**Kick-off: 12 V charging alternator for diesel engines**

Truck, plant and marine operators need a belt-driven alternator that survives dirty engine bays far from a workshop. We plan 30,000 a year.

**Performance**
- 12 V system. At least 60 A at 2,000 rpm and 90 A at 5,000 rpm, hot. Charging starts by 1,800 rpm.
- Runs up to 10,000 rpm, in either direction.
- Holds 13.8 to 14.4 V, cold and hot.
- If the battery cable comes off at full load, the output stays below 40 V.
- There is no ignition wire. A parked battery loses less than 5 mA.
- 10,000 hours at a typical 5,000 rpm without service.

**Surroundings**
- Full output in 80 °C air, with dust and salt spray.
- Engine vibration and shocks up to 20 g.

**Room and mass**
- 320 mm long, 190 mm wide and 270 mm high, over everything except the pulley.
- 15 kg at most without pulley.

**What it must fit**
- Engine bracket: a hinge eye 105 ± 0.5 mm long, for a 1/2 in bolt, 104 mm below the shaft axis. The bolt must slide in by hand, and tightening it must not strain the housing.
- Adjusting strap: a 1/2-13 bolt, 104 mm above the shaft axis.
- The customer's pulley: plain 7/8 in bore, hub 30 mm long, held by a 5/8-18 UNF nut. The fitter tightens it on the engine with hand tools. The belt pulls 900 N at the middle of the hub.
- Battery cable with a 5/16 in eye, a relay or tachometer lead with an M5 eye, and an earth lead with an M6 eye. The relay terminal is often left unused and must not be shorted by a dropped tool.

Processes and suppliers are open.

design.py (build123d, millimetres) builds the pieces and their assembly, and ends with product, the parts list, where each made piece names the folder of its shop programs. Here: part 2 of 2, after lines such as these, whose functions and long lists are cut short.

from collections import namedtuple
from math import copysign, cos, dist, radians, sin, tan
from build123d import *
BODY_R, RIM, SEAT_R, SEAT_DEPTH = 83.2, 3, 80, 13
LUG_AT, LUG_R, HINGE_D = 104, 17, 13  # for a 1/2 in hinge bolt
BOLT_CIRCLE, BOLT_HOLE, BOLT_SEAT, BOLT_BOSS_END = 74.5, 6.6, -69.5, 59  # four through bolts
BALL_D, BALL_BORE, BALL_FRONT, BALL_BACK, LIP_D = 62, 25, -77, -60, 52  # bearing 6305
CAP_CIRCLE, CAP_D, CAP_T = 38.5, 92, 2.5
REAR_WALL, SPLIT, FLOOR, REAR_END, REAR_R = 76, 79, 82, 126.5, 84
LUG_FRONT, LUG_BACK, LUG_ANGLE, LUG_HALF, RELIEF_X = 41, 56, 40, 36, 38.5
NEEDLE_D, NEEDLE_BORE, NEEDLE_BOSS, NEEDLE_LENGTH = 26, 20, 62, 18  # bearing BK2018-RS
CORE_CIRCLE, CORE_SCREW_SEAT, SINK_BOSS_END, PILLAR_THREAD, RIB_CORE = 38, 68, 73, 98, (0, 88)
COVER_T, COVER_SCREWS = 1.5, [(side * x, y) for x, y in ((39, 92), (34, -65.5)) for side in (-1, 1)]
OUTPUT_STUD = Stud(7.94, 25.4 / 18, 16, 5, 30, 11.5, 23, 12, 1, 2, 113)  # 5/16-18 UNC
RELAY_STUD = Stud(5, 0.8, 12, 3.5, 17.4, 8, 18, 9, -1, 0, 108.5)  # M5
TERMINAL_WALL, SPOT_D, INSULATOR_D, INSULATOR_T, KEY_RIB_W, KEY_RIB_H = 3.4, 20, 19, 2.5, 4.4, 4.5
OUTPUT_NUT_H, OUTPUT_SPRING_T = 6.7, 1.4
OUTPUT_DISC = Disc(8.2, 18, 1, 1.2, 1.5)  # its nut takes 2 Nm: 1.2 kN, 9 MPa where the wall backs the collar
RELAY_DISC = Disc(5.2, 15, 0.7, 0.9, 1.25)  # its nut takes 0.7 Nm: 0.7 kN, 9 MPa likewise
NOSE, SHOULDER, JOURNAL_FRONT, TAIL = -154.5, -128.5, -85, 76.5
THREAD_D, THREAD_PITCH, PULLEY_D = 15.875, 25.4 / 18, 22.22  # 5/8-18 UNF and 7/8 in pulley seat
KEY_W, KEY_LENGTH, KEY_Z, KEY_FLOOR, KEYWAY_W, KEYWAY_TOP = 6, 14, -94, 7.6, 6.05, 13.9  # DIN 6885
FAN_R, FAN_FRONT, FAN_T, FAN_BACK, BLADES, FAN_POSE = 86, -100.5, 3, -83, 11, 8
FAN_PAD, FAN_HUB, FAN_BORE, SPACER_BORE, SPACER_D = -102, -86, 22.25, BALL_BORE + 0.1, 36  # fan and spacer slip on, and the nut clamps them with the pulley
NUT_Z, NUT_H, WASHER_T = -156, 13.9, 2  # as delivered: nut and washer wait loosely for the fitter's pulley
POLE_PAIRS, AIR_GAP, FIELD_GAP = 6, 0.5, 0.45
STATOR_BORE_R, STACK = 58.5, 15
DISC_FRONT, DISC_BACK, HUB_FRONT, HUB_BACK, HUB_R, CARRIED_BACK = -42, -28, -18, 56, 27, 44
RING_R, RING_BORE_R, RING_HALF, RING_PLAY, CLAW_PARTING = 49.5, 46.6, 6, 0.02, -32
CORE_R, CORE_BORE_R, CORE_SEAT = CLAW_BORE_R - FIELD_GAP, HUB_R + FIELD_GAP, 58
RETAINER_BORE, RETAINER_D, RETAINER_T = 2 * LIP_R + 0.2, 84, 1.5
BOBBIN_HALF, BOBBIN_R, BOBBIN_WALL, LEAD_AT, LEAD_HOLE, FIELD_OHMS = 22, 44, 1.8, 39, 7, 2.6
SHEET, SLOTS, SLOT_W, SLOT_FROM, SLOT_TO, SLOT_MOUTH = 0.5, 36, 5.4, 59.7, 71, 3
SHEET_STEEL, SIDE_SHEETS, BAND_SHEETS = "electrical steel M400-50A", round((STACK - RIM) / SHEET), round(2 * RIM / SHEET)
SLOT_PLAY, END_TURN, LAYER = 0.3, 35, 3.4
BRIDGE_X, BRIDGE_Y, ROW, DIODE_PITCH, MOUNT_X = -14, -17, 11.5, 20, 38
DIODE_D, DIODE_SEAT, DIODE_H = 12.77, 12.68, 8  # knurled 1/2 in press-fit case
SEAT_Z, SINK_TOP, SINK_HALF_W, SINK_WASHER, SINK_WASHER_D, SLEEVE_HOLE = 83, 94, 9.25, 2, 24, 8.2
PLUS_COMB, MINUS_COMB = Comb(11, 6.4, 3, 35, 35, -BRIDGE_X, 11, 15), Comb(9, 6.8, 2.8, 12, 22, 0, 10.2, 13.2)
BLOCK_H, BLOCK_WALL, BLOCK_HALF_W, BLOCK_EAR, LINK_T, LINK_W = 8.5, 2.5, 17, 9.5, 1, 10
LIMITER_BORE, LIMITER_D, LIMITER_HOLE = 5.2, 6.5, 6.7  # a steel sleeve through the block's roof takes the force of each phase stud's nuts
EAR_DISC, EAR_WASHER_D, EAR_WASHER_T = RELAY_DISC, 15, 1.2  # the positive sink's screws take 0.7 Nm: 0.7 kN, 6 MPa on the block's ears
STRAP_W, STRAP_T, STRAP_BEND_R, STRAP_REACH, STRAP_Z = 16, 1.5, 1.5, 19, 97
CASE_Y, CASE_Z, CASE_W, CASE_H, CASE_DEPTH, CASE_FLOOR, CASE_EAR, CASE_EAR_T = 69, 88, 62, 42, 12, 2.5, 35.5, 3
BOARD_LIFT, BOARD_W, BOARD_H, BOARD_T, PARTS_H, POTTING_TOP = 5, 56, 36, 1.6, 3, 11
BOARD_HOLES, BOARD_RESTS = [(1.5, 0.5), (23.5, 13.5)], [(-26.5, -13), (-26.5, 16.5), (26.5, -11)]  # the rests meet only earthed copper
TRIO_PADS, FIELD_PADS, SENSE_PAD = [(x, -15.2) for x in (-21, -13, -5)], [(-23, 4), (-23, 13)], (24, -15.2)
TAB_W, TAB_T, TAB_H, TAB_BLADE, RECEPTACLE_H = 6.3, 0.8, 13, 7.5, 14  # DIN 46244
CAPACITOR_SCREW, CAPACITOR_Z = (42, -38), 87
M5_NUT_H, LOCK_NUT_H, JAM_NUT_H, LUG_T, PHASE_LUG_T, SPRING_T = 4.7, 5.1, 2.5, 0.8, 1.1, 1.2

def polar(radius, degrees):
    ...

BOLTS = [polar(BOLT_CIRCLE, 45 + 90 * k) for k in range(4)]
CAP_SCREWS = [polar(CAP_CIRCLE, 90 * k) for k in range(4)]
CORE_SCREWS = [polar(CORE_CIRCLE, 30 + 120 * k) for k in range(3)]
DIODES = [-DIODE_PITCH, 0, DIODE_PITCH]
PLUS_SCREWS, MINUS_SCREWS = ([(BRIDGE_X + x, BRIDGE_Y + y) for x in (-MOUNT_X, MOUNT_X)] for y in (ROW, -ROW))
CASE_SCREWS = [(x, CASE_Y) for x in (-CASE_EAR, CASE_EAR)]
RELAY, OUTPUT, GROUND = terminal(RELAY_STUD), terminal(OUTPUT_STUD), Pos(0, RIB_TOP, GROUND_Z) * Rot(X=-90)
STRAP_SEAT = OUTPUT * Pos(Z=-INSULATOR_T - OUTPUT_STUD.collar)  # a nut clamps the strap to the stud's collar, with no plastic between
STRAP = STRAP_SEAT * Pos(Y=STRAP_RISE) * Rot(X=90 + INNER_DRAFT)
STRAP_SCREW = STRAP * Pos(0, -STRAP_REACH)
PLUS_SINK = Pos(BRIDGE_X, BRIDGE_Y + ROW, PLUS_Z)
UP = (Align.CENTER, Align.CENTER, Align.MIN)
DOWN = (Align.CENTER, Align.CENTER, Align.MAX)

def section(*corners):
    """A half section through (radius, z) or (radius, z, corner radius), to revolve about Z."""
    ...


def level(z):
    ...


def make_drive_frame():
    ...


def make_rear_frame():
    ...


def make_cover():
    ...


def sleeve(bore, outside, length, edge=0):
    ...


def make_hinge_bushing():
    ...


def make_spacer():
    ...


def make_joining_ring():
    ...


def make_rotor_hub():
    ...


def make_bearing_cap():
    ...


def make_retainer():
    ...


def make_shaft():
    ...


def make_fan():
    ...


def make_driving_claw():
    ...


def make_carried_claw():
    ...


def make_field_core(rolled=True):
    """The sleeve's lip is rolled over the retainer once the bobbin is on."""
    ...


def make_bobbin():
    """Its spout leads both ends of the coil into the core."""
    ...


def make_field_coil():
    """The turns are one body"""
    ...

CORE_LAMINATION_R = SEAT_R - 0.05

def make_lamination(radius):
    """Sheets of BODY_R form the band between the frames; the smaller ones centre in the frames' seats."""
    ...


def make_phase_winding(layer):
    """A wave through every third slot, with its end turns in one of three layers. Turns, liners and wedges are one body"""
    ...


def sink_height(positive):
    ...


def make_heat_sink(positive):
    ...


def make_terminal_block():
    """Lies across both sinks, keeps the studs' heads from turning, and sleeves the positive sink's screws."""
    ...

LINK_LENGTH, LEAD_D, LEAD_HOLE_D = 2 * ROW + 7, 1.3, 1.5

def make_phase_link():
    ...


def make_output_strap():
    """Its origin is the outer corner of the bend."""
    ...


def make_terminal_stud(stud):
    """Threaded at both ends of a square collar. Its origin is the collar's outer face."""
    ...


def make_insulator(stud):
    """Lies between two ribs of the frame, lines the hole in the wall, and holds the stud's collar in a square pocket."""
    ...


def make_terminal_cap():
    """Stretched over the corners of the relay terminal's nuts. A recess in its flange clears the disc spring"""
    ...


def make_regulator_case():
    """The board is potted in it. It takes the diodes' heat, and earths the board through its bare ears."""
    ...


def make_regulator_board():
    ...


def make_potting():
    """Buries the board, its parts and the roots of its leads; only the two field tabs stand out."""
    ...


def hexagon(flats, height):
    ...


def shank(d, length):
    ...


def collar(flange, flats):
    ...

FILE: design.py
def make_hex_screw(d, length, flats, height, flange=0):
    with BuildPart() as screw:
        add([shank(d, length), hexagon(flats, height)])
        if flange:
            revolve(collar(flange, flats), Axis.Z)
    return screw.part


def make_cap_screw(d, length, head, key):
    with BuildPart() as screw:
        add(shank(d, length))
        Cylinder(head / 2, d, align=UP)
        with BuildSketch(level(d)):
            RegularPolygon(key / 2, 6, major_radius=False)
        extrude(amount=-0.55 * d, mode=Mode.SUBTRACT)
    return screw.part


def make_nut(d, flats, height, flange=0):
    with BuildPart() as nut:
        add(hexagon(flats, height))
        if flange:
            revolve(collar(flange, flats), Axis.Z)
        Hole(d / 2)
    return nut.part


def make_pulley_nut():
    with BuildPart() as nut:
        add(make_nut(THREAD_D, 23.8, NUT_H))
        revolve(section((10.5, 0), (14, 0), (14, 3)), Axis.Z, mode=Mode.SUBTRACT)
    return nut.part


def make_field_tab():
    with BuildPart() as tab:
        Box(TAB_W, TAB_T, TAB_H, align=UP)
        Box(1.5, TAB_T, BOARD_T + 1.2, align=DOWN)
    return tab.part


def make_receptacle():
    """Its rolled edges spring onto the tab."""
    with BuildPart() as receptacle:
        Box(TAB_W + 0.9, TAB_T + 0.6, TAB_BLADE + 0.8, align=UP)
        Box(TAB_W + 0.1, TAB_T - 0.2, TAB_BLADE, align=UP, mode=Mode.SUBTRACT)
        Box(1.5, TAB_T, TAB_BLADE, align=(Align.CENTER, Align.MIN, Align.MIN), mode=Mode.SUBTRACT)
        with Locations((0, 0, TAB_BLADE + 0.4)):
            add(sleeve(1.7, 2.5, RECEPTACLE_H - TAB_BLADE - 0.4))
    return receptacle.part


def make_lock_washer():
    """Captive on the ground screw, which stays slack until the earth lead is fitted. Drawn as a closed ring of its sprung height"""
    with BuildPart() as washer:
        revolve(section((3.05, 0), (5.9, 0, 1), (5.9, 3.2, 1), (3.05, 3.2)), Axis.Z)
    return washer.part


def make_disc_spring(disc):
    """As fitted: the nut or screw bears on its inner edge, and its rim on a washer."""
    bore, rim, land = disc.bore / 2, disc.outside / 2, 0.5
    with BuildPart() as spring:
        revolve(section((bore, disc.fitted - disc.t), (rim - land, 0), (rim, 0), (rim, disc.t), (bore + land, disc.fitted), (bore, disc.fitted)), Axis.Z)
    return spring.part


def make_key():
    with BuildPart() as key:
        with BuildSketch():
            SlotOverall(KEY_LENGTH, KEY_W)
        extrude(amount=KEY_W)
    return key.part


def make_needle_bearing():
    """Cup, needles and seal are one body"""
    with BuildPart() as cup:
        revolve(section((NEEDLE_BORE / 2, 0), (NEEDLE_D / 2, 0, 0.8), (NEEDLE_D / 2, NEEDLE_LENGTH, 0.8), (0, NEEDLE_LENGTH), (0, NEEDLE_LENGTH - 1.3),
                        (NEEDLE_BORE / 2, NEEDLE_LENGTH - 1.3)), Axis.Z)
    return cup.part


def make_diode():
    with BuildPart() as diode:
        Cylinder(DIODE_D / 2, DIODE_H, align=DOWN)
        Cylinder(LEAD_D / 2, BLOCK_H + M5_NUT_H + LINK_T + 1.5, align=UP)
    return diode.part


LUG_REACH = 15


def make_ring_terminal(thickness, bore):
    """DIN 46234, for an M5 stud."""
    with BuildPart() as terminal_lug:
        with BuildSketch():
            Circle(5)
            Rectangle(LUG_REACH - 4, bore, align=(Align.MIN, Align.CENTER))
            Circle(5.3 / 2, mode=Mode.SUBTRACT)
        extrude(amount=thickness)
        with BuildSketch(Plane.YZ.offset(LUG_REACH)):
            with Locations((0, bore / 2 + thickness + 0.1)):
                Circle(bore / 2 + thickness)
                Circle(bore / 2, mode=Mode.SUBTRACT)
        extrude(amount=-6)
    return terminal_lug.part


CAN_AT, CAN_H = 16, 28


def make_capacitor():
    """The can is one pole, earthed through its lug; the pin on top is the other."""
    with BuildPart() as capacitor:
        with BuildSketch():
            SlotCenterPoint((CAN_AT / 2, 0), (0, 0), 10)
            Circle(5.3 / 2, mode=Mode.SUBTRACT)
        extrude(amount=1)
        with Locations((CAN_AT, 0)):
            Cylinder(8, CAN_H - 3, align=UP)
            Cylinder(1, CAN_H, align=UP)
    return capacitor.part


if __name__ == "__main__":
    AXIS = Location(Plane((0, 0, LUG_AT + LUG_R), x_dir=(0, 1, 0), z_dir=(1, 0, 0)))
    BRIDGE = AXIS * Pos(BRIDGE_X, BRIDGE_Y, SINK_TOP)
    STUDS = [BRIDGE * Pos(x, 0, BLOCK_H) for x in DIODES]
    CAPACITOR = AXIS * Pos(*CAPACITOR_SCREW, CAPACITOR_Z) * Rot(Z=40)
    CASE = AXIS * Pos(0, CASE_Y, CASE_Z)
    BOARD = CASE * Pos(Z=BOARD_LIFT)
    TABS = [BOARD * Pos(x, y, BOARD_T) for x, y in FIELD_PADS]
    FAN = AXIS * Rot(Z=FAN_POSE)
    FLIP, OUTSIDE = Rot(X=180), TERMINAL_WALL + INSULATOR_T
    # On each stud the link and both terminals lie between two nuts, and the lower nut on a steel sleeve, so that no plastic carries their contact force
    PHASE_LUGS = [stud * Pos(Z=M5_NUT_H + LINK_T) * Rot(Z=-55) for stud in STUDS]
    TRIO_LUGS = [place * Pos(Z=PHASE_LUG_T) * Rot(Z=180) for place in PHASE_LUGS]
    SENSE_LUG = AXIS * STRAP_SCREW * Pos(Z=STRAP_T) * Rot(Z=180)
    RELAY_LUG = AXIS * RELAY * Pos(Z=-INSULATOR_T - RELAY_STUD.collar) * FLIP * Rot(Z=-20)
    # Conical spring washers keep the contact force on the strap, the capacitor and the battery cable; they are drawn pressed flat
    # The nuts for strap and cable take 8 Nm, metal on metal; a spanner holds the nut on the disc spring meanwhile
    HOLDING_NUT = AXIS * OUTPUT * Pos(Z=OUTSIDE + OUTPUT_DISC.fitted)
    OUTPUT_SEATS = [AXIS * STRAP_SEAT * Pos(Z=-STRAP_T) * FLIP, HOLDING_NUT * Pos(Z=OUTPUT_NUT_H)]
    OUTPUT_NUTS = [OUTPUT_SEATS[0] * Pos(Z=OUTPUT_SPRING_T), HOLDING_NUT, OUTPUT_SEATS[1] * Pos(Z=OUTPUT_SPRING_T)]
    PLUS_SEATS = [AXIS * Pos(x, y, SINK_TOP + BLOCK_WALL) for x, y in PLUS_SCREWS]
    TERMINAL_SEATS = [SENSE_LUG * Pos(Z=LUG_T), CAPACITOR * Pos(Z=1)]
    PHASES = [AXIS * Rot(Z=k * 720 / SLOTS) for k in range(3)]

    core_sheet, band_sheet, diode, link = make_lamination(CORE_LAMINATION_R), make_lamination(BODY_R), make_diode(), make_phase_link()
    ring_terminal, phase_terminal = make_ring_terminal(LUG_T, 2.3), make_ring_terminal(PHASE_LUG_T, 4.5)
    m5_nut, lock_nut, jam_nut = (make_nut(5, 8, height) for height in (M5_NUT_H, LOCK_NUT_H, JAM_NUT_H))
    output_nut, output_spring = make_nut(OUTPUT_STUD.d, 12.7, OUTPUT_NUT_H), sleeve(8.2, 16, OUTPUT_SPRING_T)
    sink_washer, spring_washer = sleeve(8.4, SINK_WASHER_D, SINK_WASHER), sleeve(5.3, 14, SPRING_T)
    limiter, ear_washer, ear_disc = sleeve(LIMITER_BORE, LIMITER_D, BLOCK_WALL), sleeve(5.3, EAR_WASHER_D, EAR_WASHER_T), make_disc_spring(EAR_DISC)
    through_bolt, cap_screw, core_screw = make_cap_screw(6, 140, 10, 5), make_cap_screw(5, 12, 8.5, 4), make_cap_screw(5, 20, 8.5, 4)
    m5x12, m5x20, m5x25 = (make_hex_screw(5, length, 8, 3.5) for length in (12, 20, 25))
    cover_screw, minus_screw = (make_hex_screw(5, length, 8, 5.4, 11.8) for length in (40, 20))
    board_screw, case_screw, tab, receptacle = make_cap_screw(3, 6, 5.5, 2.5), make_cap_screw(4, 12, 7, 3), make_field_tab(), make_receptacle()

    assembly = Compound(children=[
        AXIS * make_rear_frame(),  # Rear frame-1

        AXIS * make_drive_frame(),  # Drive frame-1
        *[AXIS * Pos(x, y, BOLT_SEAT) * FLIP * through_bolt for x, y in BOLTS],  # Through bolt
        AXIS * Pos(0, -LUG_AT, LUG_FRONT) * make_hinge_bushing(),  # Hinge bushing-1
        AXIS * Pos(Z=REAR_END) * make_cover(),  # Cover-1
        *[AXIS * Pos(x, y, REAR_END + COVER_T) * cover_screw for x, y in COVER_SCREWS],  # Cover screw
        AXIS * GROUND * Pos(Z=8) * make_hex_screw(6, 16, 8, 6, 11),  # Ground screw-1
        AXIS * GROUND * Pos(Z=1) * make_lock_washer(),  # Lock washer-1
        AXIS * Pos(Z=BALL_FRONT) * sleeve(37, BALL_D, BALL_BACK - BALL_FRONT, 1.1),  # Bearing outer ring-1
        AXIS * Pos(Z=BALL_FRONT) * sleeve(BALL_BORE, 36.8, BALL_BACK - BALL_FRONT, 1.1),  # Bearing inner ring-1
        AXIS * Pos(Z=BALL_BACK) * make_bearing_cap(),  # Bearing cap-1
        *[AXIS * Pos(x, y, BALL_BACK + CAP_T) * cap_screw for x, y in CAP_SCREWS],  # Bearing cap screw
        AXIS * Pos(Z=NEEDLE_BOSS) * make_needle_bearing(),  # Needle bearing-1
        FAN * Rot(Z=-90) * make_shaft(),  # Shaft-1
        AXIS * make_driving_claw(),  # Driving claw-1
        AXIS * Rot(Z=180 / POLE_PAIRS) * FLIP * make_carried_claw(),  # Carried claw-1
        AXIS * Pos(Z=-RING_HALF) * make_joining_ring(),  # Joining ring-1
        AXIS * Pos(Z=HUB_FRONT) * make_rotor_hub(),  # Rotor hub-1
        AXIS * Pos(Z=FAN_HUB) * make_spacer(),  # Spacer-1
        FAN * Pos(KEY_FLOOR, 0, KEY_Z) * Rot(Y=90) * make_key(),  # Fan key-1
        FAN * make_fan(),  # Fan-1
        AXIS * Pos(Z=SHOULDER - WASHER_T) * sleeve(16.5, 35, WASHER_T),  # Pulley washer-1
        AXIS * Pos(Z=NUT_Z) * Rot(Z=30) * make_pulley_nut(),  # Pulley nut-1
        AXIS * make_field_core(),  # Field core-1
        AXIS * make_bobbin(),  # Bobbin-1
        AXIS * make_field_coil(),  # Field coil-1
        AXIS * Pos(Z=-BOBBIN_HALF - RETAINER_T) * make_retainer(),  # Coil retainer-1
        *[AXIS * Pos(x, y, CORE_SCREW_SEAT) * core_screw for x, y in CORE_SCREWS],  # Field core screw
        *[AXIS * Pos(Z=z + k * SHEET) * core_sheet for z in (-STACK, RIM) for k in range(SIDE_SHEETS)],  # Core lamination
        *[AXIS * Pos(Z=k * SHEET - RIM) * band_sheet for k in range(BAND_SHEETS)],  # Band lamination
        PHASES[0] * make_phase_winding(0),  # Winding U-1
        PHASES[1] * make_phase_winding(1),  # Winding V-1
        PHASES[2] * make_phase_winding(2),  # Winding W-1
        AXIS * PLUS_SINK * make_heat_sink(True),  # Positive heat sink-1
        BRIDGE * Pos(0, -ROW, -sink_height(False)) * Rot(Z=180) * make_heat_sink(False),  # Negative heat sink-1
        *[BRIDGE * Pos(x, ROW) * diode for x in DIODES],  # Positive diode
        *[BRIDGE * Pos(x, -ROW) * diode for x in DIODES],  # Negative diode
        BRIDGE * make_terminal_block(),  # Terminal block-1
        *[stud * Pos(Z=M5_NUT_H) * link for stud in STUDS],  # Phase link
        *[stud * Pos(Z=-BLOCK_WALL) * FLIP * m5x20 for stud in STUDS],  # Phase stud
        *[stud * Pos(Z=-BLOCK_WALL) * limiter for stud in STUDS],  # Stud sleeve
        *[stud * m5_nut for stud in STUDS],  # Stud nut
        *[place * phase_terminal for place in PHASE_LUGS],  # Phase terminal
        *[place * ring_terminal for place in (*TRIO_LUGS, SENSE_LUG, RELAY_LUG)],  # Ring terminal
        *[place * Pos(Z=LUG_T) * lock_nut for place in (*TRIO_LUGS, RELAY_LUG)],  # Lock nut
        *[AXIS * Pos(x, y, SEAT_Z) * sink_washer for x, y in PLUS_SCREWS],  # Insulating washer
        *[seat * ear_washer for seat in PLUS_SEATS],  # Ear washer
        *[seat * Pos(Z=EAR_WASHER_T) * ear_disc for seat in PLUS_SEATS],  # Ear disc spring
        *[seat * Pos(Z=EAR_WASHER_T + EAR_DISC.fitted) * m5x25 for seat in PLUS_SEATS],  # Positive sink screw
        *[seat * spring_washer for seat in TERMINAL_SEATS],  # Spring washer
        *[AXIS * Pos(x, y, SINK_TOP) * minus_screw for x, y in MINUS_SCREWS],  # Negative sink screw
        *[seat * Pos(Z=SPRING_T) * m5x12 for seat in TERMINAL_SEATS],  # Terminal screw
        AXIS * STRAP * make_output_strap(),  # Output strap-1
        AXIS * OUTPUT * make_insulator(OUTPUT_STUD),  # Output insulator-1
        AXIS * OUTPUT * Pos(Z=-INSULATOR_T) * make_terminal_stud(OUTPUT_STUD),  # Output stud-1
        AXIS * OUTPUT * Pos(Z=TERMINAL_WALL) * sleeve(8.2, INSULATOR_D, INSULATOR_T),  # Output washer-1
        AXIS * OUTPUT * Pos(Z=OUTSIDE) * make_disc_spring(OUTPUT_DISC),  # Output disc spring-1
        *[seat * output_spring for seat in OUTPUT_SEATS],  # Output spring washer
        *[place * output_nut for place in OUTPUT_NUTS],  # Output nut
        AXIS * RELAY * make_insulator(RELAY_STUD),  # Relay insulator-1
        AXIS * RELAY * Pos(Z=-INSULATOR_T) * make_terminal_stud(RELAY_STUD),  # Relay stud-1
        AXIS * RELAY * Pos(Z=TERMINAL_WALL) * sleeve(5.3, INSULATOR_D, INSULATOR_T),  # Relay washer-1
        AXIS * RELAY * Pos(Z=OUTSIDE) * make_disc_spring(RELAY_DISC),  # Relay disc spring-1
        *[AXIS * RELAY * Pos(Z=OUTSIDE + RELAY_DISC.fitted + k * JAM_NUT_H) * jam_nut for k in range(2)],  # Relay nut
        AXIS * RELAY * Pos(Z=OUTSIDE) * make_terminal_cap(),  # Terminal cap-1
        CAPACITOR * make_capacitor(),  # Capacitor-1
        CASE * make_regulator_case(),  # Regulator case-1
        BOARD * make_regulator_board(),  # Regulator board-1
        *[BOARD * Pos(x, y, BOARD_T) * board_screw for x, y in BOARD_HOLES],  # Board screw
        *[place * tab for place in TABS],  # Field tab
        CASE * make_potting(),  # Potting-1
        *[place * Pos(Z=TAB_H - TAB_BLADE) * receptacle for place in TABS],  # Field receptacle
        *[AXIS * Pos(x, y, CASE_Z + CASE_EAR_T) * case_screw for x, y in CASE_SCREWS],  # Regulator screw
    ])

    GREY, PLATED, PHOSPHATED = "#827d74 paint", "zinc steel", "dark grey steel"

    def made(folder, material, finish):
        return {"folder": folder, "material": material, "finish": finish}

    def thread(male, d, pitch, start, end):
        return [{"male": male, "d": d, "pitch": pitch, "from": [0, 0, start], "to": [0, 0, end]}]

    def copies(name, first, last):
        return [f"{name}-{k}" for k in range(first, last + 1)]

    def put(names, way, travel):
        return {"put": [names] if isinstance(names, str) else names, "from": list(way), "travel": travel}

    def spot(place, *point):
        return (place * Pos(*point)).position

    def way(place, *direction):
        return spot(place, *direction) - place.position

    def around(radius, angle, z):
        return spot(AXIS, *polar(radius, angle), z)

    def barrel(place):
        """From inside a ring terminal's crimp, straight out."""
        return [spot(place, LUG_REACH + out, 0, 2.4) for out in (-4, 4)]

    def pad(at):
        """Down through the potting into a hole of the board."""
        return [spot(BOARD, *at, z) for z in (10, BOARD_T / 2)]

    def past_fins(side, z):
        """Between the positive sink and the wall of the box."""
        return [spot(AXIS, side * 36.5, y, z) for y in (2, 12, 36, 44)]

    def stud_threads(stud):
        return thread(True, stud.d, stud.pitch, stud.pitch, stud.outer) + thread(True, stud.d, stud.pitch, -stud.collar - stud.pitch, -stud.collar - stud.inner)

    def lead(d, finish, *points):
        ends = zip(points[:1] + points, points, points[1:] + points[-1:])
        return {"d": d, "finish": finish, "through": [["frame", point, (after - before).normalized()] for before, point, after in ends]}

    AHEAD, BEHIND = (-1, 0, 0), (1, 0, 0)
    OUT, RELAY_OUT = way(AXIS * OUTPUT, 0, 0, 1), way(AXIS * RELAY, 0, 0, 1)
    SHEETS = copies("Core lamination", 1, SIDE_SHEETS) + copies("Band lamination", 1, BAND_SHEETS) + copies("Core lamination", SIDE_SHEETS + 1, 2 * SIDE_SHEETS)
    WINDINGS = ["Winding U-1", "Winding V-1", "Winding W-1"]
    LOCKED = {"Rear frame-1": copies("Through bolt", 1, 4) + copies("Positive sink screw", 1, 2), "Drive frame-1": copies("Bearing cap screw", 1, 4),
              "Field core-1": copies("Field core screw", 1, 3)}  # none of these carries current
    LAYERS, CROWN = [SLOT_FROM + 1.9 + LAYER * k for k in range(3)], END_TURN - 0.5
    STAR = around(LAYERS[1], 10, END_TURN + 9)
    BEARING_GRADE = "alternator grade with FKM sealing and polyurea grease, 150 C, 12000 rpm"

    product = {
        "name": "Heavy-duty brushless alternator",
        "yearly": 30000,
        "pieces": {
            "Rear frame": made("rear_frame", "aluminium A380", GREY),
            "Drive frame": made("drive_frame", "aluminium A380", GREY),
            "Fan": made("fan", "aluminium A380", "#6f6d69 paint"),
            "Cover": made("cover", "steel DC01", PLATED),
            "Hinge bushing": made("hinge_bushing", "structural steel S355", PHOSPHATED),
            "Bearing cap": made("bearing_cap", "steel DC01", PLATED),
            "Shaft": {**made("shaft", "case-hardening steel 16MnCr5", "steel"), "threads": thread(True, THREAD_D, THREAD_PITCH, NOSE, SHOULDER - 2.5)},
            "Driving claw": made("driving_claw", "cold-heading steel C10C", PHOSPHATED),
            "Carried claw": made("carried_claw", "cold-heading steel C10C", PHOSPHATED),
            "Joining ring": made("joining_ring", "stainless steel 304", "stainless steel"),
            "Rotor hub": made("rotor_hub", "cold-heading steel C10C", PHOSPHATED),
            "Spacer": made("spacer", "mild steel S235", PLATED),
            "Field core": {**made("field_core", "cold-heading steel C10C", PHOSPHATED), "set": True},
            "Bobbin": made("bobbin", "PPS-GF40", "brown plastic"),
            "Coil retainer": made("coil_retainer", "steel DC01", PLATED),
            "Core lamination": made("core_lamination", SHEET_STEEL, "#75726c paint"),
            "Band lamination": made("band_lamination", SHEET_STEEL, "#75726c paint"),
            "Positive heat sink": made("positive_heat_sink", "aluminium A380", "aluminium"),
            "Negative heat sink": made("negative_heat_sink", "aluminium A380", "aluminium"),
            "Terminal block": made("terminal_block", "PPS-GF40", "black plastic"),
            "Phase link": made("phase_link", "copper", "tin"),
            "Output strap": made("output_strap", "copper", "tin"),
            "Output insulator": made("output_insulator", "PPS-GF40", "black plastic"),
            "Relay insulator": made("relay_insulator", "PPS-GF40", "black plastic"),
            **{f"{name} stud": {**made(f"{name.lower()}_stud", "cold-heading steel C10C", PLATED), "threads": stud_threads(stud)}
               for name, stud in (("Output", OUTPUT_STUD), ("Relay", RELAY_STUD))},
            "Terminal cap": made("terminal_cap", "silicone", "black rubber"),
            "Regulator board": made("regulator_board", "FR4", "green"),
            "Regulator case": made("regulator_case", "aluminium A380", "aluminium"),
            "Potting": {"bought": "thermally conductive silicone potting compound, 1 W/mK, 200 C", "material": "silicone", "finish": "black rubber", "grams": 22},
            "Field tab": {"bought": "solder-in tab DIN 46244 6.3 x 0.8", "material": "brass C260", "finish": "tin"},
            "Field receptacle": {"bought": "locking crimp receptacle DIN 46247 6.3", "material": "phosphor bronze", "finish": "tin", "flexible": True},
            "Field coil": {"bought": f"enamelled copper wire 0.95, 440 turns, {FIELD_OHMS} ohm", "material": "copper", "finish": "copper", "grams": 660},
            **{f"Winding {phase}": {"bought": "class 200 enamelled copper wire 2.0, two in hand, 5 turns, in slot liners", "material": "copper", "finish": "copper", "grams": 320}
               for phase in "UVW"},
            # Balls, cage and seals are drawn as part of the outer ring
            "Bearing outer ring": {"bought": f"ball bearing 6305-2RZ C3, 25 x 62 x 17, {BEARING_GRADE}", "material": "bearing steel 100Cr6", "finish": "steel", "grams": 170},
            "Bearing inner ring": {"bought": f"ball bearing 6305-2RZ C3, 25 x 62 x 17, {BEARING_GRADE}", "material": "bearing steel 100Cr6", "finish": "steel", "grams": 60},
            "Needle bearing": {"bought": f"sealed drawn cup needle bearing BK2018-RS, 20 x 26 x 18, {BEARING_GRADE}", "material": "bearing steel 100Cr6", "finish": "steel", "grams": 24},
            "Positive diode": {"bought": "knurled press-fit avalanche diode 80 A, clamps at 24 V, 200 C, cathode on case", "material": "copper", "finish": "tin", "grams": 8},
            "Negative diode": {"bought": "knurled press-fit avalanche diode 80 A, clamps at 24 V, 200 C, anode on case", "material": "copper", "finish": "tin", "grams": 8},
            "Capacitor": {"bought": "suppression capacitor 0.5 uF 100 V with earth lug", "finish": PLATED, "grams": 18},
            "Phase terminal": {"bought": "crimp ring terminal DIN 46234 5-10", "material": "copper", "finish": "tin"},
            "Ring terminal": {"bought": "crimp ring terminal DIN 46234 5-2.5", "material": "copper", "finish": "tin"},
            **{f"{name} washer": {"bought": f"glass-epoxy washer G11, 180 C, {size}", "material": "glass-epoxy laminate", "finish": "black plastic"}
               for name, size in (("Insulating", "8.4 x 24 x 2"), ("Output", "8.2 x 19 x 2.5"), ("Relay", "5.3 x 19 x 2.5"))},
            "Spring washer": {"bought": "conical spring washer 5.3 x 14 x 1.2, 1.8 high when free", "material": "spring steel", "finish": PLATED},
            "Output spring washer": {"bought": "conical spring washer 8.2 x 16 x 1.4, 2.1 high when free", "material": "spring steel", "finish": PLATED},
            **{f"{name} disc spring": {"bought": f"disc spring {disc.bore} x {disc.outside} x {disc.t}, {disc.free} high when free", "material": "spring steel", "finish": PLATED}
               for name, disc in (("Output", OUTPUT_DISC), ("Relay", RELAY_DISC), ("Ear", EAR_DISC))},
            "Ear washer": {"bought": f"large washer DIN 9021 M5, 5.3 x {EAR_WASHER_D} x {EAR_WASHER_T}", "material": "steel", "finish": PLATED},
            "Stud sleeve": {"bought": f"compression limiter for M5, {LIMITER_BORE} x {LIMITER_D} x {BLOCK_WALL}", "material": "steel", "finish": PLATED},
            "Fan key": {"bought": "parallel key DIN 6885 A 6 x 6 x 14", "material": "steel C45", "finish": "steel"},
            "Pulley nut": {"bought": "hex nut 5/8-18 UNF", "material": "steel", "finish": "#b59a6a brass", "threads": thread(False, THREAD_D, THREAD_PITCH, 0, NUT_H)},
            # The washer bridges the pulley's bore under the nut's whole force
            "Pulley washer": {"bought": "hardened flat washer 5/8 in, 16.5 x 35 x 2, 38 to 45 HRC", "material": "steel", "finish": PLATED},
            "Ground screw": {"bought": "hex flange screw M6x16", "material": "steel", "finish": "blackened steel", "threads": thread(True, 6, 1, 0, -16)},
            "Lock washer": {"bought": "captive split lock washer DIN 127 M6", "material": "spring steel", "finish": "brass"},
            "Cover screw": {"bought": "serrated hex flange screw DIN 6921 M5x40", "material": "steel", "finish": PLATED, "threads": thread(True, 5, 0.8, -24, -40)},
            "Negative sink screw": {"bought": "serrated hex flange screw DIN 6921 M5x20", "material": "steel", "finish": PLATED, "threads": thread(True, 5, 0.8, 0, -20)},
            "Regulator screw": {"bought": "serrated socket cap screw M4x12", "material": "steel", "finish": PLATED, "threads": thread(True, 4, 0.7, 0, -12)},
            "Output nut": {"bought": "hex nut 5/16-18 UNC", "material": "steel", "finish": PLATED, "threads": thread(False, OUTPUT_STUD.d, OUTPUT_STUD.pitch, 0, OUTPUT_NUT_H)},
            "Lock nut": {"bought": "all-metal lock nut ISO 7042 M5", "material": "steel", "finish": PLATED, "threads": thread(False, 5, 0.8, 0, LOCK_NUT_H)},
            "Through bolt": {"bought": "ISO4762 M6x140"},
            "Bearing cap screw": {"bought": "ISO4762 M5x12"},
            "Field core screw": {"bought": "ISO4762 M5x20"},
            "Phase stud": {"bought": "ISO4017 M5x20"},
            "Positive sink screw": {"bought": "ISO4017 M5x25"},
            "Terminal screw": {"bought": "ISO4017 M5x12"},
            "Board screw": {"bought": "ISO4762 M3x6"},
            "Stud nut": {"bought": "ISO4032 M5"},
            "Relay nut": {"bought": "ISO4035 M5"},
        },
        "bodies": {
            "frame": ["Rear frame-1"],
            "rotor": ["Shaft-1", "Driving claw-1", "Carried claw-1", "Joining ring-1", "Rotor hub-1", "Bearing inner ring-1", "Spacer-1",
                      "Fan key-1", "Fan-1", "Pulley washer-1", "Pulley nut-1"],  # spacer, fan, washer and nut are captive but slack until a pulley is fitted
        },

        "joins": [
            ["Driving claw-1", "Shaft-1", "press"], ["Rotor hub-1", "Shaft-1", "press"], ["Fan key-1", "Shaft-1", "press"],
            ["Bearing inner ring-1", "Shaft-1", "press"], ["Bearing outer ring-1", "Drive frame-1", "press"],
            ["Needle bearing-1", "Rear frame-1", "press"],
            ["Hinge bushing-1", "Rear frame-1", "press"],  # a sprung fit; the hinge bolt slides it against the bracket at about 500 N
            ["Joining ring-1", "Driving claw-1", "weld"], ["Joining ring-1", "Carried claw-1", "weld"],  # TIG with 309L wire, finger by finger, in a jig that spaces the poles
            ["Field coil-1", "Bobbin-1", "linked"], ["Field core-1", "Coil retainer-1", "stake"],
            ["Bobbin-1", "Field core-1", "glue"],  # class H epoxy, which also leads the coil's heat into the core
            *[[a, b, "weld"] for a, b in zip(SHEETS, SHEETS[1:])],  # flush laser seams along the outside of the stack
            *[[winding, "Band lamination-3", "tie"] for winding in WINDINGS],  # wound through all the sheets, wedged and varnished
            *[[f"{pole} diode-{k}", f"{pole} heat sink-1", "press"] for pole in ("Positive", "Negative") for k in (1, 2, 3)],
            # High-melting solder, once the sinks are screwed down and the studs' nuts are tight, so that the leads stay free of strain
            *[[f"{pole} diode-{k}", f"Phase link-{k}", "solder"] for pole in ("Positive", "Negative") for k in (1, 2, 3)],
            *[[f"Field tab-{k}", "Regulator board-1", "solder"] for k in (1, 2)], *[[f"Field receptacle-{k}", f"Field tab-{k}", "clamp"] for k in (1, 2)],
            ["Potting-1", "Regulator case-1", "glue"], ["Terminal cap-1", "Relay nut-1", "press"],
            *[[screw, piece, "glue"] for piece, screws in LOCKED.items() for screw in screws],  # high-temperature thread locker
        ],
        "joints": [{"name": "spin", "type": "hinge", "on": "frame", "moves": "rotor", "at": AXIS.position, "axis": BEHIND}],
        "cables": [  # phase leads in glass sleeves, the star point, and silicone-covered leads for field, trio, sense, capacitor and relay
            *[lead(4.5, "white fabric", around(LAYERS[k], start, CROWN), around(67, start, CARRIED_BACK + 2), around(60.5, vent, REAR_WALL), around(60.5, vent, SEAT_Z + MINUS_COMB.height),
                   *barrel(PHASE_LUGS[k])[::-1]) for k, (start, vent) in enumerate(((250, 254), (272, 276), (292, 292)))],
            *[lead(2.8, "copper", around(LAYERS[0], 10, CROWN), STAR, around(LAYERS[k], end, END_TURN + 7), around(LAYERS[k], end, CROWN)) for k, end in ((1, 26), (2, -6))],
            *[lead(1.6, colour, *[spot(AXIS, x, LEAD_AT, z) for z in (BOBBIN_HALF - 2, BOBBIN_HALF + 10, CORE_SEAT)], spot(AXIS, -18, 46 + 2 * x, 69),
                   spot(AXIS, -33 + x, 49, FLOOR), spot(AXIS, -35 + x, 56, 104), *[spot(place, 0, 0, TAB_H - TAB_BLADE + RECEPTACLE_H + up) for up in (5, -1)])
              for colour, x, place in zip(("red plastic", "black plastic"), (0.85, -0.85), TABS)],
            *[lead(2.2, "yellow plastic", *barrel(place), *past_fins(-1, 110 + 3 * k), spot(BOARD, at[0] - 4, at[1] - 1, 16 + 3 * k), *pad(at))
              for k, (place, at) in enumerate(zip(TRIO_LUGS, TRIO_PADS))],
            lead(2.2, "red plastic", *barrel(SENSE_LUG), spot(AXIS, 29, -1, 108), *past_fins(1, 112), *pad(SENSE_PAD)),
            lead(1.6, "red plastic", *barrel(SENSE_LUG), spot(AXIS, 29, -8, 110), spot(CAPACITOR, CAN_AT - 8, 0, CAN_H + 5), spot(CAPACITOR, CAN_AT, 0, CAN_H - 0.5)),
            lead(1.6, "white plastic", *barrel(RELAY_LUG), spot(AXIS, -37.5, 13, 101), spot(AXIS, -45, 6, 106), *barrel(TRIO_LUGS[0])[::-1]),
        ],
        "order": [
            {"group": "claws", "steps": [{"put": ["Driving claw-1"]}, put("Joining ring-1", BEHIND, 30), put("Carried claw-1", BEHIND, 40)]},
            {"group": "rotor", "steps": [{"put": ["Shaft-1"]}, put("@claws", BEHIND, 130), put("Rotor hub-1", BEHIND, 100)]},
            {"group": "drive end", "steps": [
                {"put": ["Drive frame-1"]}, put(["Bearing outer ring-1", "Bearing inner ring-1"], BEHIND, 80), put("Bearing cap-1", BEHIND, 70),
                put(copies("Bearing cap screw", 1, 4), BEHIND, 70), put("@rotor", BEHIND, 160)]},
            {"group": "coil", "steps": [{"put": ["Bobbin-1"]}, {"put": ["Field coil-1"], "in_place": "wound"}]},
            {"group": "field", "steps": [{"put": ["Field core-1"]}, put("@coil", AHEAD, 60), put("Coil retainer-1", AHEAD, 15)]},
            {"group": "stator", "steps": [{"put": SHEETS[:1]}, *[put(sheet, BEHIND, 10) for sheet in SHEETS[1:]],
                                          *[{"put": [winding], "in_place": "wound"} for winding in WINDINGS]]},
            {"group": "block", "steps": [
                {"put": ["Terminal block-1"]}, put(copies("Phase stud", 1, 3), AHEAD, 40), *[put(copies(name, 1, 3), BEHIND, 25) for name in ("Stud sleeve", "Stud nut")]]},
            *[{"group": pole.lower(), "steps": [{"put": [f"{pole} heat sink-1"]}, put(copies(f"{pole} diode", 1, 3), BEHIND, 25)]}
              for pole in ("Positive", "Negative")],
            {"group": "bridge", "steps": [{"put": ["@block"]}, put("@positive", AHEAD, 50), put("@negative", AHEAD, 30)]},
            {"group": "regulator", "steps": [
                {"put": ["Regulator board-1"]}, put(copies("Field tab", 1, 2), BEHIND, 10), put("Regulator case-1", AHEAD, 15),
                put(copies("Board screw", 1, 2), BEHIND, 20), {"put": ["Potting-1"], "in_place": "poured"}]},
            {"put": ["Rear frame-1"]},
            put("Needle bearing-1", AHEAD, 85), put("Hinge bushing-1", BEHIND, 90),
            put("@field", AHEAD, 70), put(copies("Field core screw", 1, 3), BEHIND, 80),
            put("@stator", AHEAD, 70), put("@drive end", AHEAD, 120), put(copies("Through bolt", 1, 4), AHEAD, 150),
            put(copies("Insulating washer", 1, 2), BEHIND, 50), put("@bridge", BEHIND, 50), *[put(copies(name, 1, 2), BEHIND, 40) for name in ("Ear washer", "Ear disc spring")],
            put(copies("Positive sink screw", 1, 2) + copies("Negative sink screw", 1, 2), BEHIND, 60),
            *[step for name, stud, out in (("Relay", RELAY_STUD, RELAY_OUT), ("Output", OUTPUT_STUD, OUT)) for step in (
                {"put": [f"{name} insulator-1"], "path": [-out * 6, [30, 0, 0]]}, {"put": [f"{name} stud-1"], "path": [-out * (stud.outer + 8), [30, 0, 0]]},
                put(f"{name} washer-1", out, 30), put(f"{name} disc spring-1", out, 30))],
            *[put(name, RELAY_OUT, 25) for name in copies("Relay nut", 1, 2)],
            *[{"put": [name], "path": [-RELAY_OUT * (RELAY_STUD.inner + 1), [35, 0, 0]]} for name in ("Ring terminal-5", "Lock nut-4")],
            *[put(name, OUT, 30) for name in ("Output nut-2", "Output spring washer-2", "Output nut-3")],
            *[{"put": [name], "path": [-OUT * 13, [40, 0, 0]]} for name in ("Output strap-1", "Output spring washer-1", "Output nut-1")],
            put("Ring terminal-4", BEHIND, 40), put("Capacitor-1", BEHIND, 50), put(copies("Spring washer", 1, 2), BEHIND, 45), put(copies("Terminal screw", 1, 2), BEHIND, 55),
            put("@regulator", BEHIND, 45), put(copies("Regulator screw", 1, 2), BEHIND, 50), put(copies("Field receptacle", 1, 2), BEHIND, 30),
            *[put(copies(name, 1, 3), BEHIND, 25) for name in ("Phase link", "Phase terminal", "Ring terminal", "Lock nut")],
            put("Cover-1", BEHIND, 25), put(copies("Cover screw", 1, 4), BEHIND, 50), put("Terminal cap-1", RELAY_OUT, 25),
            put("Lock washer-1", (0, 0, 1), 20), put("Ground screw-1", (0, 0, 1), 25),
            put("Spacer-1", AHEAD, 85), put("Fan key-1", way(FAN, 1, 0, 0), 20), put("Fan-1", AHEAD, 80),
            put("Pulley washer-1", AHEAD, 35), put("Pulley nut-1", AHEAD, 25),
        ],
        "show": [{"move": {"spin": 1440}, "seconds": 6, "steady": True}],
        "carries": [{"on": ["Shaft-1"], "newtons": 900}],  # the belt's pull
        "spec": {"size": [290, 172, 242], "grams": 12900, "volts": 14, "watts": 1400,  # volts and watts are what it gives, not what it draws
                 "mates": [["Shaft-1", "5/8-18"], ["Drive frame-1", "1/2-13"], ["Output stud-1", "5/16-18"]], "loads": [{"joint": "spin", "newton_metres": 12}]},
        "stands": False,
        "mounted": ["Drive frame-1", "Hinge bushing-1"],
        "part_of": "diesel engine",
    }
